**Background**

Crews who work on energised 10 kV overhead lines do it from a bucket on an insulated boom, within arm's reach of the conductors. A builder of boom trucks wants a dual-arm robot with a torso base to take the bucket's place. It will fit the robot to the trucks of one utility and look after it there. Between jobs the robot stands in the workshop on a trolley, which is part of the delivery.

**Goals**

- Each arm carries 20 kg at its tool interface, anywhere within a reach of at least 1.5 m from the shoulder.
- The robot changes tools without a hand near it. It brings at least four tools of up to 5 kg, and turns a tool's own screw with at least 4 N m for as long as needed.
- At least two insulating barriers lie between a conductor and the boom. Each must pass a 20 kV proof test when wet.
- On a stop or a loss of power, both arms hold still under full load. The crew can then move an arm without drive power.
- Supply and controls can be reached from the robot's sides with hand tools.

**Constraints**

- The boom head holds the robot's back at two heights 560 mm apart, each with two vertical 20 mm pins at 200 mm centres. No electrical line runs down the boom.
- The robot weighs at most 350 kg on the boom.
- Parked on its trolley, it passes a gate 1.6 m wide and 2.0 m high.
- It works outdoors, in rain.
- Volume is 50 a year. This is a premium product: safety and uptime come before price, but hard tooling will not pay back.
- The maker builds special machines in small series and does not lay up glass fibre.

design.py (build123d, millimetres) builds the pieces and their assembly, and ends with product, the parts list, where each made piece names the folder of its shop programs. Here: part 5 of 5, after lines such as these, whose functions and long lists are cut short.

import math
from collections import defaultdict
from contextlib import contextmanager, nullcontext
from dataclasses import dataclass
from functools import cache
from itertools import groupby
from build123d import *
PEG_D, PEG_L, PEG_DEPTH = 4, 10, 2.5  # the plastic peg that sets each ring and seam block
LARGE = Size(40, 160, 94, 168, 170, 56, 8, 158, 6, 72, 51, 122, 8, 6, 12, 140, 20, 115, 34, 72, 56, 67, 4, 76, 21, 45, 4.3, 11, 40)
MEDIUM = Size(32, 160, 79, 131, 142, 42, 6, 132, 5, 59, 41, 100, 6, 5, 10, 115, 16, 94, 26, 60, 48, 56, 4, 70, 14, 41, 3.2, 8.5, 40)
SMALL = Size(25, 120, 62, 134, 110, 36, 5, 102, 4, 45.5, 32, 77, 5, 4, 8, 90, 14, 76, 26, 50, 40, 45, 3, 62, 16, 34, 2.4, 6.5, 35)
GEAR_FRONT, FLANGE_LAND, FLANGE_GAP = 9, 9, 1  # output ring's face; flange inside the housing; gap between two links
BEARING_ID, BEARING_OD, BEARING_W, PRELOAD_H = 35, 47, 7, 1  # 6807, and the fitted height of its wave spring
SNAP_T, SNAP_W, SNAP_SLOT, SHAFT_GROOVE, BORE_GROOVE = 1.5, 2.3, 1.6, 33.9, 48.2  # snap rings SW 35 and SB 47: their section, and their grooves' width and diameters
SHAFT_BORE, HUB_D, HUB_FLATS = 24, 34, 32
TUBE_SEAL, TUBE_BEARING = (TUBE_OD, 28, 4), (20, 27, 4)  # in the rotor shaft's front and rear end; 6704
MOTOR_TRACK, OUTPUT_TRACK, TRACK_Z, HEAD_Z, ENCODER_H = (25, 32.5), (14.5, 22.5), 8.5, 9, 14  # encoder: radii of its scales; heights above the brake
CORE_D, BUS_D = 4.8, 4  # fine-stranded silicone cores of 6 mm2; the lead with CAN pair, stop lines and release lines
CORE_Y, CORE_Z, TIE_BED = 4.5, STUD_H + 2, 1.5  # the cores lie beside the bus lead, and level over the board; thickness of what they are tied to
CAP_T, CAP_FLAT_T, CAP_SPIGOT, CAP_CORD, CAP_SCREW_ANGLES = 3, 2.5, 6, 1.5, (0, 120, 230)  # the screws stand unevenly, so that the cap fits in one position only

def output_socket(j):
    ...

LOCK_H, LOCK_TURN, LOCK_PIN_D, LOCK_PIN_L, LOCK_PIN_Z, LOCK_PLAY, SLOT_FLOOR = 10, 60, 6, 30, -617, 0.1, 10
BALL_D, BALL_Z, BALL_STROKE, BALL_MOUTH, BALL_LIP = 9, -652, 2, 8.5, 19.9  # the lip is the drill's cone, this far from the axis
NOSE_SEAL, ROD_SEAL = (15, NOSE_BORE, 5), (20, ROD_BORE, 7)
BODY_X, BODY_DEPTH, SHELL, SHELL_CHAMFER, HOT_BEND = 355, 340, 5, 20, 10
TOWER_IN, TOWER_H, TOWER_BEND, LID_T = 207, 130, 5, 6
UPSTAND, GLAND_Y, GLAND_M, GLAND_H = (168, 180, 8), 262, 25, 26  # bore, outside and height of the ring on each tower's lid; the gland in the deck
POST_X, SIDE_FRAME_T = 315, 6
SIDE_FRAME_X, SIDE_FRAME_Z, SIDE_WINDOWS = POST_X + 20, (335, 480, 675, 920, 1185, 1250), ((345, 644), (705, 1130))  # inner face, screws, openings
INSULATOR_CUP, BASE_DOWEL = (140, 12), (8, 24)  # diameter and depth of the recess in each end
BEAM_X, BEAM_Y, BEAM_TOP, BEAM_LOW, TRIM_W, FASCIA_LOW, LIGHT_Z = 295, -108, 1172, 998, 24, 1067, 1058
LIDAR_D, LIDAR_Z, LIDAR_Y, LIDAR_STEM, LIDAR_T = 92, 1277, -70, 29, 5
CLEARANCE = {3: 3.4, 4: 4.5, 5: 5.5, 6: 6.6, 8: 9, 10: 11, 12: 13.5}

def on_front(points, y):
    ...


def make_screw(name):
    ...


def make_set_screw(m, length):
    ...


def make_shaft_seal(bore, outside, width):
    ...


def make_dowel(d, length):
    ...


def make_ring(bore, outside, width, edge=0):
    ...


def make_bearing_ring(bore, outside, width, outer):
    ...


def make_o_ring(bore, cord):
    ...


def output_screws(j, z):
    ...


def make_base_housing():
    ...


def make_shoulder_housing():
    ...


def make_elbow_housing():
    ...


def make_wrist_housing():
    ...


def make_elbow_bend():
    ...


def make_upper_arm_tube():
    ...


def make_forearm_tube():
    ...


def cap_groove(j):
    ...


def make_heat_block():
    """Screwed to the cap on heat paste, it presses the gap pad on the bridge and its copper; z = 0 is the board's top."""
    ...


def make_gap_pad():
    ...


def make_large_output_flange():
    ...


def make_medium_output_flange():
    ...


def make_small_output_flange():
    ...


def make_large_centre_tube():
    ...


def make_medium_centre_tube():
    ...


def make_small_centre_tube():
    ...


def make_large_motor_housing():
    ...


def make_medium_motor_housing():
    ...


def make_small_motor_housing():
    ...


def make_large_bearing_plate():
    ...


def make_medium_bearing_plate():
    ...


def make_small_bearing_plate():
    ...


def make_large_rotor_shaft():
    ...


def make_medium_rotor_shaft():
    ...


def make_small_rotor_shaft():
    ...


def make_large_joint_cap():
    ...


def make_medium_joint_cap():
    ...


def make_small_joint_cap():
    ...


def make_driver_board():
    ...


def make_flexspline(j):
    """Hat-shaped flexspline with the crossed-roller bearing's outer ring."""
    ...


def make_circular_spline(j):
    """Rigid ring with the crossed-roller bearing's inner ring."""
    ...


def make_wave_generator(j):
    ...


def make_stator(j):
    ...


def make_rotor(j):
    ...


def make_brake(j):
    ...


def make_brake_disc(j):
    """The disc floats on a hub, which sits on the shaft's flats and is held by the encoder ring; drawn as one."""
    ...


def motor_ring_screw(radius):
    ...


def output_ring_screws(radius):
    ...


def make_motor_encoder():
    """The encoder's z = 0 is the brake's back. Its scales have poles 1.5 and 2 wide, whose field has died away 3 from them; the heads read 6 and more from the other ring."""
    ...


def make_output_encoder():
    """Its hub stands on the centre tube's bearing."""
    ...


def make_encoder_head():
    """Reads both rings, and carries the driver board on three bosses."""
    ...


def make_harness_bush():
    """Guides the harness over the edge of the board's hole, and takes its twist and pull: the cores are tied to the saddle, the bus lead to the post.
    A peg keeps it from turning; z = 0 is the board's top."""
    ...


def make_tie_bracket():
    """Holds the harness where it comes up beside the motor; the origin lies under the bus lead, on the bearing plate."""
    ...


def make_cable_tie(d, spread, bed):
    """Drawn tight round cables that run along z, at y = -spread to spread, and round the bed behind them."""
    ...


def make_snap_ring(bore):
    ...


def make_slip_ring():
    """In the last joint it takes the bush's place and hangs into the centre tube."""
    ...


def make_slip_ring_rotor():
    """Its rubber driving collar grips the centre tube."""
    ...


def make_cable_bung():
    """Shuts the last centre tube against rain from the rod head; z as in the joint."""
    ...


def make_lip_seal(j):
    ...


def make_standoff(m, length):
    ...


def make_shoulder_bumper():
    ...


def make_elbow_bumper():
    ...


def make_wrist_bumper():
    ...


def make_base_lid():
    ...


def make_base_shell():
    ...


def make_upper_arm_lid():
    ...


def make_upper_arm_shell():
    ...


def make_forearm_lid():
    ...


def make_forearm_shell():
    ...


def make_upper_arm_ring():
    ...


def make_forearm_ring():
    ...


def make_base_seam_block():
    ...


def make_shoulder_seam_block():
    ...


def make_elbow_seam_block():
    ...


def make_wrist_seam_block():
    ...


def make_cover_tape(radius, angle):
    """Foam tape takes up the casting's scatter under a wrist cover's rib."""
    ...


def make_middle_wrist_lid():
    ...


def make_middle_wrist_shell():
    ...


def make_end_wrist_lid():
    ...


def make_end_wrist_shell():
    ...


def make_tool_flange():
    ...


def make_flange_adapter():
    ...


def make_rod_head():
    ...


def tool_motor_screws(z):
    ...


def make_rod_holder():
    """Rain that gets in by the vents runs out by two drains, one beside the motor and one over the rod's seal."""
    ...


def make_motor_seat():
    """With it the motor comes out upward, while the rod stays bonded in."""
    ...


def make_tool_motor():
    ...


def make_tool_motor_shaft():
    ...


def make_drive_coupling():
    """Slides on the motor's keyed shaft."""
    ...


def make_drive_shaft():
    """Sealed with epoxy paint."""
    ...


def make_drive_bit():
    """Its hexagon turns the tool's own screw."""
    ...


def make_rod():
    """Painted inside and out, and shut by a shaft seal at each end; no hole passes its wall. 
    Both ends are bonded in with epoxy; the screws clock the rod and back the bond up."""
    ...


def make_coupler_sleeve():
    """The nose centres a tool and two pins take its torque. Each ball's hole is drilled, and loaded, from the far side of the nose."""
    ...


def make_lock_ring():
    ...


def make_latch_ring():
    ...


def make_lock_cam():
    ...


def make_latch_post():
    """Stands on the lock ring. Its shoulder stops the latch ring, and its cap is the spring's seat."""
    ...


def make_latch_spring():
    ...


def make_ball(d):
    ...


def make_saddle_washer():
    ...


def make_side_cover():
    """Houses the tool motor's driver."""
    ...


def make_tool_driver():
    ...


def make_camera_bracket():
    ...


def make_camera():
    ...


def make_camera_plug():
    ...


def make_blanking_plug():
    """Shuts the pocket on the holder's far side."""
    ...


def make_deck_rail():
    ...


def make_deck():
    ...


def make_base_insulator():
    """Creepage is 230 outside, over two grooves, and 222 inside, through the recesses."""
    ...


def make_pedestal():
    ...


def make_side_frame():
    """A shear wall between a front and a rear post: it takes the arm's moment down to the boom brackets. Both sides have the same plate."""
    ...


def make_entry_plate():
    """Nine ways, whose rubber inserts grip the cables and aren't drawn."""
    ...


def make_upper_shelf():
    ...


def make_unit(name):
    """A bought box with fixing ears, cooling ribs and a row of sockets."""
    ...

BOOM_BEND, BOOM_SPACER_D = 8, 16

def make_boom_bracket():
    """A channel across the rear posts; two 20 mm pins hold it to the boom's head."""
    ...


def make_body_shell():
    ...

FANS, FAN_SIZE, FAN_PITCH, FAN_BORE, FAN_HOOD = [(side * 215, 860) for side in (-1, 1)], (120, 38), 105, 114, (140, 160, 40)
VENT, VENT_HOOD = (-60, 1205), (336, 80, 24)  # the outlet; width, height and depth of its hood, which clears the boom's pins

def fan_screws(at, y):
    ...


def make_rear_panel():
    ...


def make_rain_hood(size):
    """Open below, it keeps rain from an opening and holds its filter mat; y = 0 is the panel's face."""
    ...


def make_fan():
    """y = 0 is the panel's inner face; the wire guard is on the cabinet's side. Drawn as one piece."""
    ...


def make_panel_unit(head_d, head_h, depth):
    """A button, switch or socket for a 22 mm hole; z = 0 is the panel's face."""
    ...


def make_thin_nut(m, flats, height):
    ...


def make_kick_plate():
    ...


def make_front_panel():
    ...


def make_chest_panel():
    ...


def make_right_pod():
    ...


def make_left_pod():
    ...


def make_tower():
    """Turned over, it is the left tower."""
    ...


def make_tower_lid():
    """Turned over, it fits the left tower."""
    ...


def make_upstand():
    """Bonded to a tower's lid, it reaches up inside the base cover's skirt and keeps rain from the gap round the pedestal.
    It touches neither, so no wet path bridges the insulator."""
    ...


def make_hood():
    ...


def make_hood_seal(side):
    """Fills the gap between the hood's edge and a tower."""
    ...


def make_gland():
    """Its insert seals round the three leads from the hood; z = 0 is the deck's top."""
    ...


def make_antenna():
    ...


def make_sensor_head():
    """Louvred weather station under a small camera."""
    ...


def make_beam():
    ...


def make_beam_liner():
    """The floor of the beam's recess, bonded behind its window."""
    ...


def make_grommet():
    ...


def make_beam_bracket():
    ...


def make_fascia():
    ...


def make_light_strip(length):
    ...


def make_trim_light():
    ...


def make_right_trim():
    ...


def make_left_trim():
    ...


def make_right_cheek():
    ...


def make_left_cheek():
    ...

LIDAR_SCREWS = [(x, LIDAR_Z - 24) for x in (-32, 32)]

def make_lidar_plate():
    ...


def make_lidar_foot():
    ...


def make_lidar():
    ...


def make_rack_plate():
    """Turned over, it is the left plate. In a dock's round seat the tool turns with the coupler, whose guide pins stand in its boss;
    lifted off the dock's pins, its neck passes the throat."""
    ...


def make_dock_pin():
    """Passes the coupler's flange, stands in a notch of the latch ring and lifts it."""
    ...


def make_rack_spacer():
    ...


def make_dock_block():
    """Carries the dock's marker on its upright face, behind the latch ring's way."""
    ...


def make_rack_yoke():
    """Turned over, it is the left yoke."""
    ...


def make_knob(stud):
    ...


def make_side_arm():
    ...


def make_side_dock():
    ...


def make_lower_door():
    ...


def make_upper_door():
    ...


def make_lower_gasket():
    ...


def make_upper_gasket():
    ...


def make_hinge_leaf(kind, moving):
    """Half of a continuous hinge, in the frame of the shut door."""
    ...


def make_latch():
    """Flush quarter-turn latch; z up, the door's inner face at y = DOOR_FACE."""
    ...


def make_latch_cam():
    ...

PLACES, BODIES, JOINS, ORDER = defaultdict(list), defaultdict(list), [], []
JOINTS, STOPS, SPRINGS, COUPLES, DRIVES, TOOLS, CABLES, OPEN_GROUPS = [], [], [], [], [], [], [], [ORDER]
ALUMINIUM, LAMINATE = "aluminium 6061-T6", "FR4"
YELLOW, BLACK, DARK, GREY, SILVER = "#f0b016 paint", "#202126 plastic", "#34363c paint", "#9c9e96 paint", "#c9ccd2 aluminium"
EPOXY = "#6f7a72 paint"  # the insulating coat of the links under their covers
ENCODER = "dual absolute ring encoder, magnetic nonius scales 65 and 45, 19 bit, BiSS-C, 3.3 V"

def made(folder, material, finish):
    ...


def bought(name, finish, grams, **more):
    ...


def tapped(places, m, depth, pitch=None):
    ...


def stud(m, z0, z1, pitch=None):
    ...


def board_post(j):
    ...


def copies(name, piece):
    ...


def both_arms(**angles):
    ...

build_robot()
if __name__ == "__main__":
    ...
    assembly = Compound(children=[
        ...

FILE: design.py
        *copies("Contactor", make_unit("Contactor")),  # Contactor
        *copies("Main fuse", make_unit("Main fuse")),  # Main fuse
        *copies("Converter", make_unit("Converter")),  # Converter
        *copies("Cap screw M4x8", make_screw("ISO4762 M4x8")),  # Cap screw M4x8
        *copies("Cable entry plate", make_entry_plate()),  # Cable entry plate
        *copies("Cap screw M4x10", make_screw("ISO4762 M4x10")),  # Cap screw M4x10
        *copies("Upper shelf", make_upper_shelf()),  # Upper shelf
        *copies("Computer", make_unit("Computer")),  # Computer
        *copies("Network switch", make_unit("Network switch")),  # Network switch
        *copies("Radio bridge", make_unit("Radio bridge")),  # Radio bridge
        *copies("Braking resistor", make_unit("Braking resistor")),  # Braking resistor
        *copies("Brake release", make_unit("Brake release")),  # Brake release
        *copies("Side frame", make_side_frame()),  # Side frame
        *copies("Hinge post", make_standoff(6, BODY_X - SHELL - SIDE_FRAME_X - SIDE_FRAME_T)),  # Hinge post
        *copies("Arm isolator", make_unit("Arm isolator")),  # Arm isolator
        *copies("Safety relay", make_unit("Safety relay")),  # Safety relay
        *copies("Fuse block", make_unit("Fuse block")),  # Fuse block
        *copies("Cap screw M4x12", make_screw("ISO4762 M4x12")),  # Cap screw M4x12
        *copies("Deck", make_deck()),  # Deck
        *copies("Cable gland", make_gland()),  # Cable gland
        *copies("Gland nut", make_thin_nut(GLAND_M, 32, 5)),  # Gland nut
        *copies("Deck rail", make_deck_rail()),  # Deck rail
        *copies("Sunk screw M8x35", make_screw("ISO10642 M8x35")),  # Sunk screw M8x35
        *copies("Base insulator", make_base_insulator()),  # Base insulator
        *copies("Dowel 8x24", make_dowel(*BASE_DOWEL)),  # Dowel 8x24
        *copies("Pedestal", make_pedestal()),  # Pedestal
        *copies("Cap screw M8x30", make_screw("ISO4762 M8x30")),  # Cap screw M8x30
        *copies("Sunk screw M8x45", make_screw("ISO10642 M8x45")),  # Sunk screw M8x45
        *copies("Body shell", make_body_shell()),  # Body shell
        *copies("Kick plate", make_kick_plate()),  # Kick plate
        *copies("Front panel", make_front_panel()),  # Front panel
        *copies("Sunk screw M4x10", make_screw("ISO10642 M4x10")),  # Sunk screw M4x10
        *copies("Rear panel", make_rear_panel()),  # Rear panel
        *copies("Stop button", make_panel_unit(40, 30, 40)),  # Stop button
        *copies("Panel nut M22", make_thin_nut(22, 27, 5)),  # Panel nut M22
        *copies("Charge socket", make_panel_unit(30, 14, 30)),  # Charge socket
        *copies("Key switch", make_panel_unit(30, 20, 30)),  # Key switch
        *copies("Vent hood", make_rain_hood(VENT_HOOD)),  # Vent hood
        *copies("Fan", make_fan()),  # Fan
        *copies("Fan hood", make_rain_hood(FAN_HOOD)),  # Fan hood
        *copies("Tapping screw 2.9x9.5", make_screw("TAPPING 2.9x9.5")),  # Tapping screw 2.9x9.5
        *copies("Boom spacer", make_ring(CLEARANCE[8], BOOM_SPACER_D, SHELL)),  # Boom spacer
        *copies("Boom bracket", make_boom_bracket()),  # Boom bracket
        *copies("Cap screw M8x20", make_screw("ISO4762 M8x20")),  # Cap screw M8x20
        *copies("Hood", make_hood()),  # Hood
        *copies("Antenna", make_antenna()),  # Antenna
        *copies("Panel nut M16", make_thin_nut(16, 22, 5)),  # Panel nut M16
        *copies("Sensor head", make_sensor_head()),  # Sensor head
        *copies("Button screw M4x12", make_screw("ISO7380 M4x12")),  # Button screw M4x12
        *copies("Left pod", make_left_pod()),  # Left pod
        *copies("Sunk screw M3x10", make_screw("ISO10642 M3x10")),  # Sunk screw M3x10
        *copies("Tower post", make_standoff(4, TOWER_H)),  # Tower post
        *copies("Tower", make_tower()),  # Tower
        *copies("Tower lid", make_tower_lid()),  # Tower lid
        *copies("Left hood seal", make_hood_seal(-1)),  # Left hood seal
        *copies("Right hood seal", make_hood_seal(1)),  # Right hood seal
        *copies("Upstand", make_upstand()),  # Upstand
        *copies("Plastic button screw M4x16", make_screw("ISO7380 M4x16")),  # Plastic button screw M4x16
        *copies("Button screw M4x16", make_screw("ISO7380 M4x16")),  # Button screw M4x16
        *copies("Right pod", make_right_pod()),  # Right pod
        *copies("Chest panel", make_chest_panel()),  # Chest panel
        *copies("Sunk screw M4x16", make_screw("ISO10642 M4x16")),  # Sunk screw M4x16
        *copies("Beam bracket", make_beam_bracket()),  # Beam bracket
        *copies("Cap screw M6x20", make_screw("ISO4762 M6x20")),  # Cap screw M6x20
        *copies("Grommet", make_grommet()),  # Grommet
        *copies("Beam", make_beam()),  # Beam
        *copies("Fascia", make_fascia()),  # Fascia
        *copies("Beam liner", make_beam_liner()),  # Beam liner
        *copies("Long light strip", make_light_strip(2 * BEAM_X - 2)),  # Long light strip
        *copies("Left trim", make_left_trim()),  # Left trim
        *copies("Short light strip", make_trim_light()),  # Short light strip
        *copies("Left cheek", make_left_cheek()),  # Left cheek
        *copies("Right trim", make_right_trim()),  # Right trim
        *copies("Right cheek", make_right_cheek()),  # Right cheek
        *copies("Button screw M4x10", make_screw("ISO7380 M4x10")),  # Button screw M4x10
        *copies("Lidar foot", make_lidar_foot()),  # Lidar foot
        *copies("Cap screw M4x16", make_screw("ISO4762 M4x16")),  # Cap screw M4x16
        *copies("Lidar plate", make_lidar_plate()),  # Lidar plate
        *copies("Lidar", make_lidar()),  # Lidar
        *copies("Cap screw M3x12", make_screw("ISO4762 M3x12")),  # Cap screw M3x12
        *copies("Rack yoke", make_rack_yoke()),  # Rack yoke
        *copies("Side arm", make_side_arm()),  # Side arm
        *copies("Cap screw M5x20", make_screw("ISO4762 M5x20")),  # Cap screw M5x20
        *copies("Side dock", make_side_dock()),  # Side dock
        *copies("Short knob", make_knob(20)),  # Short knob
        *copies("Dock pin", make_dock_pin()),  # Dock pin
        *copies("Cap screw M6x30", make_screw("ISO4762 M6x30")),  # Cap screw M6x30
        *copies("Rack spacer", make_rack_spacer()),  # Rack spacer
        *copies("Rack plate", make_rack_plate()),  # Rack plate
        *copies("Dock block", make_dock_block()),  # Dock block
        *copies("Long knob", make_knob(25)),  # Long knob
        *copies("Lower door", make_lower_door()),  # Lower door
        *copies("Lower gasket", make_lower_gasket()),  # Lower gasket

        *copies("Latch", make_latch()),  # Latch
        *copies("Latch cam", make_latch_cam()),  # Latch cam
        *copies("Tapping screw 2.9x13", make_screw("TAPPING 2.9x13")),  # Tapping screw 2.9x13
        *copies("Lower hinge wing", make_hinge_leaf("lower", True)),  # Lower hinge wing
        *copies("Lower hinge base", make_hinge_leaf("lower", False)),  # Lower hinge base
        *copies("Upper door", make_upper_door()),  # Upper door
        *copies("Upper gasket", make_upper_gasket()),  # Upper gasket
        *copies("Upper hinge wing", make_hinge_leaf("upper", True)),  # Upper hinge wing
        *copies("Upper hinge base", make_hinge_leaf("upper", False)),  # Upper hinge base
        *copies("Button screw M6x12", make_screw("ISO7380 M6x12")),  # Button screw M6x12
        *copies("Base housing", make_base_housing()),  # Base housing
        *copies("Large motor housing", make_large_motor_housing()),  # Large motor housing
        *copies("Large stator", make_stator(LARGE)),  # Large stator
        *copies("Large rotor shaft", make_large_rotor_shaft()),  # Large rotor shaft
        *copies("Large rotor", make_rotor(LARGE)),  # Large rotor
        *copies("Shaft bearing inner ring", make_bearing_ring(BEARING_ID, BEARING_OD, BEARING_W, False)),  # Shaft bearing inner ring
        *copies("Shaft bearing outer ring", make_bearing_ring(BEARING_ID, BEARING_OD, BEARING_W, True)),  # Shaft bearing outer ring
        *copies("Shaft snap ring", make_snap_ring(SHAFT_GROOVE)),  # Shaft snap ring
        *copies("Bore snap ring", make_snap_ring(BORE_GROOVE - 2 * SNAP_W)),  # Bore snap ring
        *copies("Tube bearing inner ring", make_bearing_ring(*TUBE_BEARING, False)),  # Tube bearing inner ring
        *copies("Tube bearing outer ring", make_bearing_ring(*TUBE_BEARING, True)),  # Tube bearing outer ring
        *copies("Tube seal", make_shaft_seal(*TUBE_SEAL)),  # Tube seal
        *copies("Bearing spring", make_ring(BEARING_OD - 4.5, BEARING_OD - 0.2, PRELOAD_H)),  # Bearing spring
        *copies("Large bearing plate", make_large_bearing_plate()),  # Large bearing plate
        *copies("Large brake", make_brake(LARGE)),  # Large brake
        *copies("Large brake disc", make_brake_disc(LARGE)),  # Large brake disc
        *copies("Board post 27", make_standoff(3, LARGE.post)),  # Board post 27
        *copies("Motor encoder ring", make_motor_encoder()),  # Motor encoder ring
        *copies("Set screw M3x8", make_set_screw(3, 8)),  # Set screw M3x8
        *copies("Large flexspline", make_flexspline(LARGE)),  # Large flexspline
        *copies("Large circular spline", make_circular_spline(LARGE)),  # Large circular spline
        *copies("Large wave generator", make_wave_generator(LARGE)),  # Large wave generator
        *copies("Cap screw M6x60", make_screw("ISO4762 M6x60")),  # Cap screw M6x60
        *copies("Large output flange", make_large_output_flange()),  # Large output flange
        *copies("Large centre tube", make_large_centre_tube()),  # Large centre tube
        *copies("Dowel 5x16", make_dowel(5, 16)),  # Dowel 5x16
        *copies("Cap screw M8x35", make_screw("ISO4762 M8x35")),  # Cap screw M8x35
        *copies("Large lip seal", make_lip_seal(LARGE)),  # Large lip seal
        *copies("Output encoder ring", make_output_encoder()),  # Output encoder ring
        *copies("Set screw M3x4", make_set_screw(3, 4)),  # Set screw M3x4
        *copies("Encoder head", make_encoder_head()),  # Encoder head
        *copies("Driver board", make_driver_board()),  # Driver board
        *copies("Harness bush", make_harness_bush()),  # Harness bush
        *copies("Tie bracket", make_tie_bracket()),  # Tie bracket
        *copies("Core tie", make_cable_tie(CORE_D, CORE_Y, TIE_BED)),  # Core tie
        *copies("Bus tie", make_cable_tie(BUS_D, 0, 3)),  # Bus tie
        *copies("Heat block", make_heat_block()),  # Heat block
        *copies("Gap pad", make_gap_pad()),  # Gap pad
        *copies("Slip ring", make_slip_ring()),  # Slip ring
        *copies("Slip ring rotor", make_slip_ring_rotor()),  # Slip ring rotor
        *copies("Cable bung", make_cable_bung()),  # Cable bung
        *copies("Cap screw M3x8", make_screw("ISO4762 M3x8")),  # Cap screw M3x8
        *copies("Large joint cap", make_large_joint_cap()),  # Large joint cap
        *copies("Large O-ring", make_o_ring(2 * cap_groove(LARGE)[0], CAP_CORD)),  # Large O-ring
        *copies("Sunk screw M3x8", make_screw("ISO10642 M3x8")),  # Sunk screw M3x8
        *copies("Shoulder housing", make_shoulder_housing()),  # Shoulder housing
        *copies("Sunk screw M6x20", make_screw("ISO10642 M6x20")),  # Sunk screw M6x20
        *copies("Upper arm tube", make_upper_arm_tube()),  # Upper arm tube
        *copies("Upper arm ring", make_upper_arm_ring()),  # Upper arm ring
        *copies("Peg", make_dowel(PEG_D, PEG_L)),  # Peg
        *copies("Elbow housing", make_elbow_housing()),  # Elbow housing
        *copies("Medium motor housing", make_medium_motor_housing()),  # Medium motor housing
        *copies("Medium stator", make_stator(MEDIUM)),  # Medium stator
        *copies("Medium rotor shaft", make_medium_rotor_shaft()),  # Medium rotor shaft
        *copies("Medium rotor", make_rotor(MEDIUM)),  # Medium rotor
        *copies("Medium bearing plate", make_medium_bearing_plate()),  # Medium bearing plate
        *copies("Medium brake", make_brake(MEDIUM)),  # Medium brake
        *copies("Medium brake disc", make_brake_disc(MEDIUM)),  # Medium brake disc
        *copies("Board post 20", make_standoff(3, MEDIUM.post)),  # Board post 20
        *copies("Board post 22", make_standoff(3, SMALL.post)),  # Board post 22
        *copies("Medium flexspline", make_flexspline(MEDIUM)),  # Medium flexspline
        *copies("Medium circular spline", make_circular_spline(MEDIUM)),  # Medium circular spline
        *copies("Medium wave generator", make_wave_generator(MEDIUM)),  # Medium wave generator
        *copies("Cap screw M5x45", make_screw("ISO4762 M5x45")),  # Cap screw M5x45
        *copies("Medium output flange", make_medium_output_flange()),  # Medium output flange
        *copies("Medium centre tube", make_medium_centre_tube()),  # Medium centre tube
        *copies("Medium lip seal", make_lip_seal(MEDIUM)),  # Medium lip seal
        *copies("Medium joint cap", make_medium_joint_cap()),  # Medium joint cap
        *copies("Medium O-ring", make_o_ring(2 * cap_groove(MEDIUM)[0], CAP_CORD)),  # Medium O-ring
        *copies("Elbow bend", make_elbow_bend()),  # Elbow bend
        *copies("Forearm tube", make_forearm_tube()),  # Forearm tube
        *copies("Forearm ring", make_forearm_ring()),  # Forearm ring
        *copies("Sunk screw M4x12", make_screw("ISO10642 M4x12")),  # Sunk screw M4x12
        *copies("Wrist housing", make_wrist_housing()),  # Wrist housing
        *copies("Small motor housing", make_small_motor_housing()),  # Small motor housing
        *copies("Small stator", make_stator(SMALL)),  # Small stator
        *copies("Small rotor shaft", make_small_rotor_shaft()),  # Small rotor shaft
        *copies("Small rotor", make_rotor(SMALL)),  # Small rotor
        *copies("Small bearing plate", make_small_bearing_plate()),  # Small bearing plate
        *copies("Cap screw M3x16", make_screw("ISO4762 M3x16")),  # Cap screw M3x16
        *copies("Small brake", make_brake(SMALL)),  # Small brake
        *copies("Small brake disc", make_brake_disc(SMALL)),  # Small brake disc
        *copies("Small flexspline", make_flexspline(SMALL)),  # Small flexspline
        *copies("Small circular spline", make_circular_spline(SMALL)),  # Small circular spline
        *copies("Small wave generator", make_wave_generator(SMALL)),  # Small wave generator
        *copies("Cap screw M4x35", make_screw("ISO4762 M4x35")),  # Cap screw M4x35
        *copies("Small output flange", make_small_output_flange()),  # Small output flange
        *copies("Small centre tube", make_small_centre_tube()),  # Small centre tube
        *copies("Cap screw M5x25", make_screw("ISO4762 M5x25")),  # Cap screw M5x25
        *copies("Small lip seal", make_lip_seal(SMALL)),  # Small lip seal
        *copies("Small joint cap", make_small_joint_cap()),  # Small joint cap
        *copies("Small O-ring", make_o_ring(2 * cap_groove(SMALL)[0], CAP_CORD)),  # Small O-ring
        *copies("Sunk screw M5x12", make_screw("ISO10642 M5x12")),  # Sunk screw M5x12
        *copies("Sunk screw M5x16", make_screw("ISO10642 M5x16")),  # Sunk screw M5x16
        *copies("Tool flange", make_tool_flange()),  # Tool flange
        *copies("Sunk screw M4x20", make_screw("ISO10642 M4x20")),  # Sunk screw M4x20
        *copies("Flange adapter", make_flange_adapter()),  # Flange adapter
        *copies("Dowel 6x16", make_dowel(6, 16)),  # Dowel 6x16
        *copies("Rod holder", make_rod_holder()),  # Rod holder
        *copies("Motor seat", make_motor_seat()),  # Motor seat
        *copies("Sunk screw M3x16", make_screw("ISO10642 M3x16")),  # Sunk screw M3x16
        *copies("Tool motor", make_tool_motor()),  # Tool motor
        *copies("Tool motor shaft", make_tool_motor_shaft()),  # Tool motor shaft
        *copies("Rod head", make_rod_head()),  # Rod head
        *copies("Cap screw M5x16", make_screw("ISO4762 M5x16")),  # Cap screw M5x16
        *copies("Tool driver", make_tool_driver()),  # Tool driver
        *copies("Camera bracket", make_camera_bracket()),  # Camera bracket
        *copies("Wrist camera", make_camera()),  # Wrist camera
        *copies("Cap screw M3x30", make_screw("ISO4762 M3x30")),  # Cap screw M3x30
        *copies("Camera plug", make_camera_plug()),  # Camera plug
        *copies("Blanking plug", make_blanking_plug()),  # Blanking plug
        *copies("Coupler sleeve", make_coupler_sleeve()),  # Coupler sleeve
        *copies("Drive bit", make_drive_bit()),  # Drive bit
        *copies("Drive shaft", make_drive_shaft()),  # Drive shaft
        *copies("Drive coupling", make_drive_coupling()),  # Drive coupling
        *copies("Dowel 4x20", make_dowel(4, 20)),  # Dowel 4x20
        *copies("Bit bearing inner ring", make_bearing_ring(15, 32, 9, False)),  # Bit bearing inner ring
        *copies("Bit bearing outer ring", make_bearing_ring(15, 32, 9, True)),  # Bit bearing outer ring
        *copies("Lock ring", make_lock_ring()),  # Lock ring
        *copies("Nose seal", make_shaft_seal(*NOSE_SEAL)),  # Nose seal
        *copies("Lock ball", make_ball(BALL_D)),  # Lock ball
        *copies("Lock cam", make_lock_cam()),  # Lock cam
        *copies("Dowel 6x30", make_dowel(LOCK_PIN_D, LOCK_PIN_L)),  # Dowel 6x30
        *copies("Latch post", make_latch_post()),  # Latch post
        *copies("Latch ring", make_latch_ring()),  # Latch ring
        *copies("Latch spring", make_latch_spring()),  # Latch spring
        *copies("Cap screw M5x10", make_screw("ISO4762 M5x10")),  # Cap screw M5x10
        *copies("Rod", make_rod()),  # Rod
        *copies("Rod seal", make_shaft_seal(*ROD_SEAL)),  # Rod seal
        *copies("Saddle washer", make_saddle_washer()),  # Saddle washer
        *copies("Button screw M5x16", make_screw("ISO7380 M5x16")),  # Button screw M5x16
        *copies("Side cover", make_side_cover()),  # Side cover
        *copies("Button screw M3x8", make_screw("ISO7380 M3x8")),  # Button screw M3x8
        *copies("Drum tape", make_cover_tape(SMALL.radius, 150)),  # Drum tape
        *copies("Branch tape", make_cover_tape(output_socket(SMALL).outer, 360)),  # Branch tape
        *copies("End wrist shell", make_end_wrist_shell()),  # End wrist shell
        *copies("End wrist lid", make_end_wrist_lid()),  # End wrist lid
        *copies("Plastic tapping screw 2.9x13", make_screw("TAPPING 2.9x13")),  # Plastic tapping screw 2.9x13
        *copies("Middle wrist shell", make_middle_wrist_shell()),  # Middle wrist shell
        *copies("Middle wrist lid", make_middle_wrist_lid()),  # Middle wrist lid
        *copies("Wrist seam block", make_wrist_seam_block()),  # Wrist seam block
        *copies("Forearm shell", make_forearm_shell()),  # Forearm shell
        *copies("Plastic sunk screw M3x10", make_screw("ISO10642 M3x10")),  # Plastic sunk screw M3x10
        *copies("Forearm lid", make_forearm_lid()),  # Forearm lid
        *copies("Wrist bumper", make_wrist_bumper()),  # Wrist bumper
        *copies("Shoulder seam block", make_shoulder_seam_block()),  # Shoulder seam block
        *copies("Elbow seam block", make_elbow_seam_block()),  # Elbow seam block
        *copies("Upper arm shell", make_upper_arm_shell()),  # Upper arm shell
        *copies("Upper arm lid", make_upper_arm_lid()),  # Upper arm lid
        *copies("Shoulder bumper", make_shoulder_bumper()),  # Shoulder bumper
        *copies("Elbow bumper", make_elbow_bumper()),  # Elbow bumper
        *copies("Base seam block", make_base_seam_block()),  # Base seam block
        *copies("Base shell", make_base_shell()),  # Base shell
        *copies("Base lid", make_base_lid()),  # Base lid
    ])
    product = {
        "name": "Two-arm live-line robot on its trolley",
        "yearly": 50,
        "pieces": {
            "Cross rail": made("cross_rail", "aluminium 6063-T6", SILVER),
            "Slot nut M8": bought("slot nut M8 for 8 mm slots", "zinc steel", 10, threads=tapped([Pos(0, 0, -1)], 8, 8.5)),
            "Inner rail": made("inner_rail", "aluminium 6063-T6", SILVER),
            "Cap screw M8x90": {"bought": "ISO4762 M8x90"},
            "Outer rail": made("outer_rail", "aluminium 6063-T6", SILVER),
            "Short rail": made("short_rail", "aluminium 6063-T6", SILVER),
            "Gusset": bought("die-cast corner bracket 80 x 80 for 8 mm slots", "#a8a8a8 aluminium", 110),
            "Button screw M8x16": {"bought": "ISO7380 M8x16"},
            "Upright": made("upright", "aluminium 6063-T6", SILVER),
            "Button screw M8x60": {"bought": "ISO7380 M8x60"},
            "Top rail": made("top_rail", "aluminium 6063-T6", SILVER),
            "Pad": made("pad", ALUMINIUM, "#4a5058 anodised aluminium"),
            "Riser": made("riser", ALUMINIUM, "#202126 anodised aluminium"),
            "Cap screw M8x70": {"bought": "ISO4762 M8x70"},
            "Castor fork": bought("braked swivel castor 125 mm, 150 kg, with stem", "black paint", 620, threads=stud(8, 0, 11)),
            "Castor hub": bought("braked swivel castor 125 mm, 150 kg, with stem", BLACK, 150),
            "Castor tyre": bought("braked swivel castor 125 mm, 150 kg, with stem", "white plastic", 200),
            "Floor plate": made("floor_plate", ALUMINIUM, SILVER),
            "Frame post": made("frame_post", "aluminium 6063-T6", SILVER),
            "Sunk screw M8x30": {"bought": "ISO10642 M8x30", "finish": "blackened steel"},
            "Plinth": made("plinth", "ABS", BLACK),
            "Foot": made("foot", "acetal (POM)", BLACK),
            "Cap screw M8x40": {"bought": "ISO4762 M8x40"},
            "Cap screw M10x35": {"bought": "ISO4762 M10x35"},
            "Slot nut M6": bought("slot nut M6 for 8 mm slots", "zinc steel", 10, threads=tapped([Pos(0, 0, -1)], 6, 8.5)),
            "Bulkhead": made("bulkhead", ALUMINIUM, SILVER),
            "Yoke post": made("yoke_post", ALUMINIUM, SILVER),
            "Cap screw M8x25": {"bought": "ISO4762 M8x25"},
            "Sunk screw M6x16": {"bought": "ISO10642 M6x16", "finish": "blackened steel"},
            "Battery": bought("lithium battery 48 V 50 Ah, 150 A, in a steel case, with protection board, thermistor and key input", "#2b4a7a paint", 22000),
            "Cap screw M5x12": {"bought": "ISO4762 M5x12"},
            "Lower shelf": made("lower_shelf", "aluminium 5052-H32", "aluminium"),
            "Wave washer M6": {"bought": "DIN137 M6"},
            "Button screw M6x10": {"bought": "ISO7380 M6x10"},
            "Button screw M6x16": {"bought": "ISO7380 M6x16"},
            "Arm controller": bought("six-axis motion controller 48 V with 60 A output fuse, power limit and two-channel safety input", "dark grey paint", 5500),
            "Contactor": bought("DC contactor 150 A, 24 V coil, with mirror contact", BLACK, 350),
            "Main fuse": bought("covered fuse box 80 V with fuses of 125 A, 40 A and 15 A", BLACK, 160),
            "Converter": bought("DC converter 48 V to 24 V 20 A", SILVER, 700),
            "Cap screw M4x8": {"bought": "ISO4762 M4x8"},
            "Cable entry plate": bought("cable entry plate with strain relief, 9 ways", BLACK, 25),
            "Cap screw M4x10": {"bought": "ISO4762 M4x10"},
            "Upper shelf": made("upper_shelf", "aluminium 5052-H32", "aluminium"),
            "Computer": bought("fanless industrial computer 24 V 60 W", "black paint", 2800),
            "Network switch": bought("Ethernet switch 24 V 6 W", "#2b4a7a paint", 350),
            "Radio bridge": bought("wireless bridge 24 V 8 W with two-channel radio stop receiver", "white plastic", 250),
            "Braking resistor": bought("braking resistor 1 ohm 300 W with chopper", SILVER, 380),
            "Brake release": bought("brake release unit with its own 48 V battery and six hold-to-run buttons, potted in an insulating case for 30 kV", "yellow plastic", 650),
            "Side frame": made("side_frame", ALUMINIUM, SILVER),
            "Hinge post": bought("hexagon spacer M6 x 9, male-female", "zinc steel", 7, threads=stud(6, 0, -9) + tapped([Pos(0, 0, 9)], 6, 7)),
            "Arm isolator": bought("potted two-way DC converter 48 V to 48 V 3 kW, 30 kV isolation, with fibre CAN link and two switched 48 V 2 A outputs",
                "#8a4a30 plastic", 4200),
            "Safety relay": bought("two-channel safety relay 24 V 4 W, ten forcibly guided contacts", "yellow plastic", 400),
            "Fuse block": bought("covered fuse block 24 V with two fuses of 7.5 A and three of 2 A", BLACK, 120),
            "Cap screw M4x12": {"bought": "ISO4762 M4x12"},
            "Deck": made("deck", ALUMINIUM, SILVER),
            "Cable gland": bought("cable gland M25 x 1.5, IP68, with face seal and insert for three leads of 5", BLACK, 18, material="PA6", threads=stud(GLAND_M, 0, -15, 1.5)),
            "Gland nut": bought("lock nut M25 x 1.5", BLACK, 3, material="PA6", threads=tapped([Pos(0, 0, 5)], GLAND_M, 5, 1.5)),
            "Deck rail": made("deck_rail", "aluminium 6063-T6", SILVER),
            "Sunk screw M8x35": {"bought": "ISO10642 M8x35", "finish": "blackened steel"},
            "Base insulator": made("base_insulator", LAMINATE, "#9a6a30 paint"),
            "Dowel 8x24": {"bought": "ISO2338 8x24"},
            "Pedestal": made("pedestal", ALUMINIUM, SILVER),
            "Cap screw M8x30": {"bought": "ISO4762 M8x30"},
            "Sunk screw M8x45": {"bought": "ISO10642 M8x45", "finish": "blackened steel"},
            "Body shell": made("body_shell", "ABS", YELLOW),
            "Kick plate": made("kick_plate", "ABS", BLACK),
            "Front panel": made("front_panel", "ABS", BLACK),
            "Sunk screw M4x10": {"bought": "ISO10642 M4x10", "finish": "blackened steel"},
            "Rear panel": made("rear_panel", "ABS", YELLOW),
            "Stop button": bought("emergency stop button 22 mm, two channels 24 V", "red plastic", 60, threads=stud(22, 0, -14, 1.5)),
            "Panel nut M22": bought("panel nut M22 x 1.5", "nickel", 9, threads=tapped([Pos(0, 0, 5)], 22, 5, 1.5)),
            "Charge socket": bought("charging socket 48 V 30 A with cap", BLACK, 45, threads=stud(22, 0, -14, 1.5)),
            "Key switch": bought("key switch 22 mm, 48 V 1 A", BLACK, 50, threads=stud(22, 0, -14, 1.5)),
            "Vent hood": bought("rain hood 336 x 80 x 24 with filter mat, IP54", BLACK, 120),
            "Fan": bought("fan 120 x 38, 24 V 8 W, 220 m3/h, 110 Pa, with finger guard and plug", BLACK, 330, threads=tapped(fan_screws((0, 0), 0), 4, 12)),
            "Fan hood": bought("rain hood 140 x 160 x 40 with filter mat, IP54", BLACK, 130),
            "Tapping screw 2.9x9.5": {"bought": "TAPPING 2.9x9.5"},
            "Boom spacer": bought("steel spacer 9 x 16 x 5", "zinc steel", 5),
            "Boom bracket": made("boom_bracket", "structural steel S355", "dark grey paint"),
            "Cap screw M8x20": {"bought": "ISO4762 M8x20"},
            "Hood": made("hood", "ABS", YELLOW),
            "Antenna": bought("satellite navigation antenna, 5 V", "#e8862a plastic", 220, threads=stud(16, 0, -16, 1.5)),
            "Panel nut M16": bought("panel nut M16 x 1.5", "nickel", 7, threads=tapped([Pos(0, 0, 5)], 16, 5, 1.5)),
            "Sensor head": bought("ultrasonic weather station with camera, 24 V 6 W", "#f0ece0 plastic", 650, threads=stud(16, 0, -16, 1.5)),
            "Button screw M4x12": {"bought": "ISO7380 M4x12"},
            "Left pod": made("left_pod", "PA12", YELLOW),
            "Sunk screw M3x10": {"bought": "ISO10642 M3x10", "finish": "blackened steel"},
            "Tower post": bought("insulating hexagon spacer M4 x 130, male-female", "white plastic", 8, material="PA6-GF30",
                threads=stud(4, 0, -9) + tapped([Pos(0, 0, TOWER_H)], 4, 12)),
            "Tower": made("tower", "ABS", YELLOW),
            "Tower lid": made("tower_lid", "ABS", BLACK),
            "Left hood seal": bought("MS polymer sealant, bead of 7 ml", "#c8900e rubber", 9, material="rubber"),
            "Right hood seal": bought("MS polymer sealant, bead of 7 ml", "#c8900e rubber", 9, material="rubber"),
            "Upstand": made("upstand", "ABS", BLACK),
            "Plastic button screw M4x16": {"bought": "ISO7380 M4x16", "material": "PA6-GF30", "finish": BLACK},
            "Button screw M4x16": {"bought": "ISO7380 M4x16"},
            "Right pod": made("right_pod", "PA12", YELLOW),
            "Chest panel": made("chest_panel", "ABS", BLACK),
            "Sunk screw M4x16": {"bought": "ISO10642 M4x16", "finish": "blackened steel"},
            "Beam bracket": made("beam_bracket", "aluminium 5052-H32", "aluminium"),
            "Cap screw M6x20": {"bought": "ISO4762 M6x20"},
            "Grommet": bought("cable grommet 5 x 11", "black rubber", 1, material="rubber EPDM"),
            "Beam": made("beam", "ABS", BLACK),
            "Fascia": made("fascia", "ABS", YELLOW),
            "Beam liner": made("beam_liner", "ABS", BLACK),
            "Long light strip": bought("LED strip 24 V 6 W in silicone, 588 long", "#30f060 plastic", 12),
            "Left trim": made("left_trim", "PA12", BLACK),
            "Short light strip": bought("LED strip 24 V 1.6 W in silicone, 155 long", "#30f060 plastic", 3),
            "Left cheek": made("left_cheek", "PA12", YELLOW),
            "Right trim": made("right_trim", "PA12", BLACK),
            "Right cheek": made("right_cheek", "PA12", YELLOW),
            "Button screw M4x10": {"bought": "ISO7380 M4x10"},
            "Lidar foot": made("lidar_foot", ALUMINIUM, SILVER),
            "Cap screw M4x16": {"bought": "ISO4762 M4x16"},
            "Lidar plate": made("lidar_plate", ALUMINIUM, SILVER),
            "Lidar": bought("lidar 16 lines, 24 V 9 W", DARK, 600, threads=tapped(on_front(LIDAR_SCREWS, LIDAR_Y), 3, 9)),
            "Cap screw M3x12": {"bought": "ISO4762 M3x12", "finish": "blackened steel"},
            "Rack yoke": made("rack_yoke", ALUMINIUM, GREY),
            "Side arm": made("side_arm", ALUMINIUM, GREY),
            "Cap screw M5x20": {"bought": "ISO4762 M5x20"},
            "Side dock": made("side_dock", ALUMINIUM, GREY),
            "Short knob": bought("star knob M6 x 20", BLACK, 17, threads=stud(6, 0, -20)),
            "Dock pin": made("dock_pin", "stainless steel 303", "stainless steel"),
            "Cap screw M6x30": {"bought": "ISO4762 M6x30", "finish": "blackened steel"},
            "Rack spacer": made("rack_spacer", ALUMINIUM, SILVER),
            "Rack plate": made("rack_plate", ALUMINIUM, GREY),
            "Dock block": made("dock_block", ALUMINIUM, GREY),
            "Long knob": bought("star knob M6 x 25", BLACK, 18, threads=stud(6, 0, -25)),
            "Lower door": made("lower_door", "ABS", BLACK),
            "Lower gasket": made("lower_gasket", "foam", "dark grey rubber"),
            "Latch": bought("flush quarter-turn door latch with detent", "zinc steel", 110),
            "Latch cam": bought("flush quarter-turn door latch with detent", "#ded6b0 plastic", 15),
            "Tapping screw 2.9x13": {"bought": "TAPPING 2.9x13"},
            "Lower hinge wing": bought("continuous door hinge 295 long", "black paint", 88),
            "Lower hinge base": bought("continuous door hinge 295 long", "black paint", 162),
            "Upper door": made("upper_door", "ABS", BLACK),
            "Upper gasket": made("upper_gasket", "foam", "dark grey rubber"),
            "Upper hinge wing": bought("continuous door hinge 458 long", "black paint", 137),
            "Upper hinge base": bought("continuous door hinge 458 long", "black paint", 252),
            "Button screw M6x12": {"bought": "ISO7380 M6x12"},
            "Base housing": made("base_housing", "aluminium A356", EPOXY),
            "Large motor housing": made("large_motor_housing", ALUMINIUM, "aluminium"),
            "Large stator": bought("frameless motor 115 x 34, 48 V 1500 W, 6 N m", "copper", 1050),
            "Large rotor shaft": made("large_rotor_shaft", "steel C45", "steel"),
            "Large rotor": bought("frameless motor 115 x 34, 48 V 1500 W, 6 N m", "blackened steel", 380),
            "Shaft bearing inner ring": bought("ball bearing 6807-2RS, 35 x 47 x 7", "steel", 9),
            "Shaft bearing outer ring": bought("ball bearing 6807-2RS, 35 x 47 x 7", "steel", 20),
            "Shaft snap ring": bought("snap ring SW 35 for shafts", "blackened steel", 3, material="spring steel", flexible=True),
            "Bore snap ring": bought("snap ring SB 47 for bores", "blackened steel", 4, material="spring steel", flexible=True),
            "Tube bearing inner ring": bought("ball bearing 6704-2RS, 20 x 27 x 4", "steel", 2),
            "Tube bearing outer ring": bought("ball bearing 6704-2RS, 20 x 27 x 4", "steel", 4),
            "Tube seal": bought("shaft seal 22 x 28 x 4", "black rubber", 2, material="rubber FKM"),
            "Bearing spring": bought("wave spring washer for 47 mm bearings, 2.5 free, 80 N at 1 high", "blackened steel", 1.5),
            "Large bearing plate": made("large_bearing_plate", ALUMINIUM, "aluminium"),
            "Large brake": bought("spring-applied brake 76 x 21, 48 V 12 W, 8 N m", "zinc steel", 520),
            "Large brake disc": bought("spring-applied brake 76 x 21, 48 V 12 W, 8 N m", "blackened steel", 50),
            "Board post 27": board_post(LARGE),
            "Motor encoder ring": bought(ENCODER, "blackened steel", 45, threads=tapped(motor_ring_screw(MOTOR_TRACK[1]), 3, MOTOR_TRACK[1] - HUB_D / 2)),
            "Set screw M3x8": {"bought": "ISO4026 M3x8"},
            "Large flexspline": bought("strain wave reducer size 40, 160:1, hollow, with crossed-roller bearing", "steel", 2700),
            "Large circular spline": bought("strain wave reducer size 40, 160:1, hollow, with crossed-roller bearing", "steel", 1850,
                threads=tapped(output_screws(LARGE, GEAR_FRONT), 8, 18)),
            "Large wave generator": bought("strain wave reducer size 40, 160:1, hollow, with crossed-roller bearing", "steel", 550),
            "Cap screw M6x60": {"bought": "ISO4762 M6x60"},
            "Large output flange": made("large_output_flange", ALUMINIUM, "aluminium"),
            "Large centre tube": made("large_centre_tube", ALUMINIUM, "aluminium"),
            "Dowel 5x16": {"bought": "ISO2338 5x16"},
            "Cap screw M8x35": {"bought": "ISO4762 M8x35"},
            "Large lip seal": bought("slim shaft seal for reducers 140 x 170 x 7", "black rubber", 42, material="rubber NBR"),
            "Output encoder ring": bought(ENCODER, "blackened steel", 18, threads=tapped(output_ring_screws(OUTPUT_TRACK[0]), 3, OUTPUT_TRACK[0] - TUBE_BEARING[0] / 2)),
            "Set screw M3x4": {"bought": "ISO4026 M3x4"},
            "Encoder head": bought(ENCODER, "#1c2a48 plastic", 22),
            "Driver board": made("driver_board", "FR4", "green"),
            "Harness bush": made("harness_bush", "PA12", "white plastic"),
            "Tie bracket": made("tie_bracket", "aluminium 5052-H32", "aluminium"),
            "Core tie": bought("heat-stabilised cable tie 3.6 x 100", BLACK, 0.3, material="PA6"),
            "Bus tie": bought("heat-stabilised cable tie 3.6 x 80", BLACK, 0.2, material="PA6"),
            "Heat block": made("heat_block", ALUMINIUM, "aluminium"),
            "Gap pad": bought("soft insulating thermal gap pad 47 x 10 x 3, 5 W/mK", "#7fa6c9 rubber", 4, material="silicone"),
            "Slip ring": bought("capsule slip ring 15.5 x 26, 12 ways of 2 A", BLACK, 9),
            "Slip ring rotor": bought("capsule slip ring 15.5 x 26, 12 ways of 2 A", "black rubber", 3),
            "Cable bung": bought("sealing grommet 5 x 17", "black rubber", 3, material="rubber EPDM"),
            "Cap screw M3x8": {"bought": "ISO4762 M3x8", "finish": "blackened steel"},
            "Large joint cap": made("large_joint_cap", ALUMINIUM, "aluminium"),
            "Large O-ring": {"bought": "ORING 169.6x1.5"},
            "Sunk screw M3x8": {"bought": "ISO10642 M3x8", "finish": "blackened steel"},
            "Shoulder housing": made("shoulder_housing", "aluminium A356", EPOXY),
            "Sunk screw M6x20": {"bought": "ISO10642 M6x20", "finish": "blackened steel"},
            "Upper arm tube": made("upper_arm_tube", ALUMINIUM, EPOXY),
            "Upper arm ring": made("upper_arm_ring", "ABS", "white plastic"),
            "Peg": bought("plastic dowel 4 x 10", "white plastic", 0.2, material="PA6-GF30"),
            "Elbow housing": made("elbow_housing", "aluminium A356", EPOXY),
            "Medium motor housing": made("medium_motor_housing", ALUMINIUM, "aluminium"),
            "Medium stator": bought("frameless motor 94 x 26, 48 V 750 W, 3.6 N m", "copper", 620),
            "Medium rotor shaft": made("medium_rotor_shaft", "steel C45", "steel"),
            "Medium rotor": bought("frameless motor 94 x 26, 48 V 750 W, 3.6 N m", "blackened steel", 230),
            "Medium bearing plate": made("medium_bearing_plate", ALUMINIUM, "aluminium"),
            "Medium brake": bought("spring-applied brake 70 x 14, 48 V 10 W, 4 N m", "zinc steel", 320),
            "Medium brake disc": bought("spring-applied brake 70 x 14, 48 V 10 W, 4 N m", "blackened steel", 45),
            "Board post 20": board_post(MEDIUM),
            "Board post 22": board_post(SMALL),
            "Medium flexspline": bought("strain wave reducer size 32, 160:1, hollow, with crossed-roller bearing", "steel", 1400),
            "Medium circular spline": bought("strain wave reducer size 32, 160:1, hollow, with crossed-roller bearing", "steel", 1150,
                threads=tapped(output_screws(MEDIUM, GEAR_FRONT), 6, 14)),
            "Medium wave generator": bought("strain wave reducer size 32, 160:1, hollow, with crossed-roller bearing", "steel", 350),
            "Cap screw M5x45": {"bought": "ISO4762 M5x45"},
            "Medium output flange": made("medium_output_flange", ALUMINIUM, "aluminium"),
            "Medium centre tube": made("medium_centre_tube", ALUMINIUM, "aluminium"),
            "Medium lip seal": bought("slim shaft seal for reducers 115 x 142 x 7", "black rubber", 36, material="rubber NBR"),
            "Medium joint cap": made("medium_joint_cap", ALUMINIUM, "aluminium"),
            "Medium O-ring": {"bought": "ORING 139.6x1.5"},
            "Elbow bend": made("elbow_bend", "aluminium A356", EPOXY),
            "Forearm tube": made("forearm_tube", ALUMINIUM, EPOXY),
            "Forearm ring": made("forearm_ring", "ABS", "white plastic"),
            "Sunk screw M4x12": {"bought": "ISO10642 M4x12", "finish": "blackened steel"},
            "Wrist housing": made("wrist_housing", "aluminium A356", EPOXY),
            "Small motor housing": made("small_motor_housing", ALUMINIUM, "aluminium"),
            "Small stator": bought("frameless motor 76 x 26, 48 V 500 W, 2.1 N m", "copper", 400),
            "Small rotor shaft": made("small_rotor_shaft", "steel C45", "steel"),
            "Small rotor": bought("frameless motor 76 x 26, 48 V 500 W, 2.1 N m", "blackened steel", 130),
            "Small bearing plate": made("small_bearing_plate", ALUMINIUM, "aluminium"),
            "Cap screw M3x16": {"bought": "ISO4762 M3x16", "finish": "blackened steel"},
            "Small brake": bought("spring-applied brake 62 x 16, 48 V 12 W, 3 N m", "zinc steel", 260),
            "Small brake disc": bought("spring-applied brake 62 x 16, 48 V 12 W, 3 N m", "blackened steel", 35),
            "Small flexspline": bought("strain wave reducer size 25, 120:1, hollow, with crossed-roller bearing", "steel", 640),
            "Small circular spline": bought("strain wave reducer size 25, 120:1, hollow, with crossed-roller bearing", "steel", 600,
                threads=tapped(output_screws(SMALL, GEAR_FRONT), 5, 12)),
            "Small wave generator": bought("strain wave reducer size 25, 120:1, hollow, with crossed-roller bearing", "steel", 190),
            "Cap screw M4x35": {"bought": "ISO4762 M4x35"},
            "Small output flange": made("small_output_flange", ALUMINIUM, "aluminium"),
            "Small centre tube": made("small_centre_tube", ALUMINIUM, "aluminium"),
            "Cap screw M5x25": {"bought": "ISO4762 M5x25"},
            "Small lip seal": bought("slim shaft seal for reducers 90 x 110 x 7", "black rubber", 28, material="rubber NBR"),
            "Small joint cap": made("small_joint_cap", ALUMINIUM, "aluminium"),
            "Small O-ring": {"bought": "ORING 105.6x1.5"},
            "Sunk screw M5x12": {"bought": "ISO10642 M5x12", "finish": "blackened steel"},
            "Sunk screw M5x16": {"bought": "ISO10642 M5x16", "finish": "blackened steel"},
            "Tool flange": made("tool_flange", ALUMINIUM, DARK),
            "Sunk screw M4x20": {"bought": "ISO10642 M4x20", "finish": "blackened steel"},
            "Flange adapter": made("flange_adapter", ALUMINIUM, SILVER),
            "Dowel 6x16": {"bought": "ISO2338 6x16"},
            "Rod holder": made("rod_holder", ALUMINIUM, SILVER),
            "Motor seat": made("motor_seat", ALUMINIUM, "aluminium"),
            "Sunk screw M3x16": {"bought": "ISO10642 M3x16", "finish": "blackened steel"},
            "Tool motor": bought("brushless servo motor 36 mm, 48 V 100 W, IP65, geared to 5 N m, with encoder and keyed shaft", "blackened steel", 520,
                threads=tapped(tool_motor_screws(0), 3, 7)),
            "Tool motor shaft": bought("brushless servo motor 36 mm, 48 V 100 W, IP65, geared to 5 N m, with encoder and keyed shaft", "steel", 20),
            "Rod head": made("rod_head", ALUMINIUM, DARK),
            "Cap screw M5x16": {"bought": "ISO4762 M5x16"},
            "Tool driver": bought("potted servo driver 48 V 5 A, IP67, with bus input and 24 V output", BLACK, 60),
            "Camera bracket": made("camera_bracket", ALUMINIUM, SILVER),
            "Wrist camera": bought("stereo camera 24 V 4 W with radio link, IP65", DARK, 190),
            "Cap screw M3x30": {"bought": "ISO4762 M3x30", "finish": "blackened steel"},
            "Camera plug": bought("elbow plug M8 with panel socket", "nickel", 12),
            "Blanking plug": bought("blanking plug for 7 mm holes", "black rubber", 0.4, material="rubber EPDM"),
            "Coupler sleeve": made("coupler_sleeve", ALUMINIUM, GREY),
            "Drive bit": made("drive_bit", "stainless steel 303", "stainless steel"),
            "Drive shaft": made("drive_shaft", LAMINATE, "#9a6a30 paint"),
            "Drive coupling": made("drive_coupling", "stainless steel 303", "stainless steel"),
            "Dowel 4x20": {"bought": "ISO2338 4x20"},
            "Bit bearing inner ring": {"bought": "BEARING 6002"},
            "Bit bearing outer ring": {"bought": "BEARING 6002"},
            "Lock ring": made("lock_ring", ALUMINIUM, "#6a6c6e aluminium"),
            "Nose seal": bought("shaft seal 15 x 28 x 5", "black rubber", 4, material="rubber NBR"),
            "Lock ball": {"bought": "BALL 9", "finish": "stainless steel"},
            "Lock cam": made("lock_cam", "stainless steel 420", "stainless steel"),
            "Dowel 6x30": {"bought": "ISO2338 6x30", "finish": "stainless steel"},
            "Latch post": made("latch_post", "stainless steel 303", "stainless steel"),
            "Latch ring": made("latch_ring", ALUMINIUM, GREY),
            "Latch spring": made("latch_spring", "spring steel", "#6f8f3f paint"),
            "Cap screw M5x10": {"bought": "ISO4762 M5x10"},
            "Rod": made("rod", LAMINATE, "#c23a4c paint"),
            "Rod seal": bought("shaft seal 20 x 35 x 7", "black rubber", 7, material="rubber NBR"),
            "Saddle washer": bought("square saddle washer M5", GREY, 3),
            "Button screw M5x16": {"bought": "ISO7380 M5x16"},
            "Side cover": made("side_cover", "PA12", BLACK),
            "Button screw M3x8": {"bought": "ISO7380 M3x8", "finish": "blackened steel"},
            "Drum tape": bought("double-sided foam tape 4 x 1.5, 160 long", "dark grey rubber", 0.5, material="foam"),
            "Branch tape": bought("double-sided foam tape 4 x 1.5, 320 long", "dark grey rubber", 1, material="foam"),
            "End wrist shell": made("end_wrist_shell", "PA12", YELLOW),
            "End wrist lid": made("end_wrist_lid", "PA12", YELLOW),
            "Plastic tapping screw 2.9x13": {"bought": "TAPPING 2.9x13", "material": "PA6-GF30", "finish": BLACK},
            "Middle wrist shell": made("middle_wrist_shell", "PA12", YELLOW),
            "Middle wrist lid": made("middle_wrist_lid", "PA12", YELLOW),
            "Wrist seam block": made("wrist_seam_block", "ABS", "white plastic"),
            "Forearm shell": made("forearm_shell", "ABS", YELLOW),
            "Plastic sunk screw M3x10": {"bought": "ISO10642 M3x10", "material": "PA6-GF30", "finish": BLACK},
            "Forearm lid": made("forearm_lid", "ABS", YELLOW),
            "Wrist bumper": made("wrist_bumper", "rubber EPDM", "#202126 rubber"),
            "Shoulder seam block": made("shoulder_seam_block", "ABS", "white plastic"),
            "Elbow seam block": made("elbow_seam_block", "ABS", "white plastic"),
            "Upper arm shell": made("upper_arm_shell", "ABS", YELLOW),
            "Upper arm lid": made("upper_arm_lid", "ABS", YELLOW),
            "Shoulder bumper": made("shoulder_bumper", "rubber EPDM", "#202126 rubber"),
            "Elbow bumper": made("elbow_bumper", "rubber EPDM", "#202126 rubber"),
            "Base seam block": made("base_seam_block", "ABS", "white plastic"),
            "Base shell": made("base_shell", "ABS", YELLOW),
            "Base lid": made("base_lid", "ABS", YELLOW),
        },
        "bodies": BODIES,
        "joins": JOINS,
        "joints": JOINTS,
        "stops": STOPS,
        "springs": SPRINGS,
        "couples": COUPLES,
        "drives": DRIVES,
        "tools": TOOLS,

        # Supply rails and their loads
        # 48 V: battery, switched on by the key > 125 A fuse > two contactors in series > both arm controllers, each fused at 60 A, and the braking resistor.
        #   The charging socket reaches the battery through a 40 A fuse.
        # 24 V, 20 A: converter, on a 15 A fuse ahead of the contactors > fuse block > computers (7.5 A each, with lidar, sensor head, antennas and lights),
        #   switch with both fans, radio bridge, and safety relay with the contactor coils (2 A each).
        # Each arm, 48 V 60 A: controller > isolator > one lead with a 30 kV sheath through the base insulator > two cores of 6 mm2 and a bus lead from board to board.
        #   No conductor crosses the isolator: power goes by its transformers, the bus by fibre. The arm's return is bonded to its own metal and to nothing else.
        # Each joint: its board drives the motor (three phases on ring lugs; 44, 34 or 24 A at the peak) and the brake (0.25 A), and reads the dual encoder.
        #   Its CAN clock is a crystal's. The isolator terminates the bus at one end, and a solder bridge on the last board at the other.
        # The last board feeds the tool driver through a 4 A fuse and the slip ring; that feeds the tool motor and gives the wrist camera 24 V.
        # Stop: the button and the radio's receiver, two channels each > safety relay > both contactors, both controllers' safety inputs, and each isolator's two
        #   switched outputs. These are the stop lines in the bus lead: A alone feeds the brake coils, B alone the gate drivers and the brake switches' logic.
        #   When either falls the brakes close, whatever a sinking arm feeds back into the 48 V cores.
        # Release without drive power, 48 V 0.25 A: each arm's brake release unit, behind an upper door > 30 kV lead > arm's side of the isolator > six release lines
        #   in the bus lead. While a button is held, its line feeds one coil and switches it on, through diodes and with no processor; the other five brakes stay shut.
        #   Each board takes the first line for itself, and each lead moves the others down by one pin.
        # Each lead to a sensor, light, coil, brake, switch or 24 V unit has all its cores in one sheath and is drawn as one, without its plug
        "cables": CABLES,
        "order": ORDER,  # the cables are threaded and plugged in before the caps and covers go on, which the steps leave out
        "show": [
            {"move": both_arms(base=-12, shoulder=50, elbow=35, wrist_1=20), "seconds": 2},
            {"move": both_arms(wrist_1=50, wrist_2=12, wrist_3=190), "seconds": 1.2},
            {"move": both_arms(tool_drive=720), "seconds": 1, "steady": True},
            {"move": both_arms(base=0, shoulder=0, elbow=0, wrist_1=0, wrist_2=0, wrist_3=0), "seconds": 2.2}],
        "spec": {"grams": 320000, "volts": 48},
    }
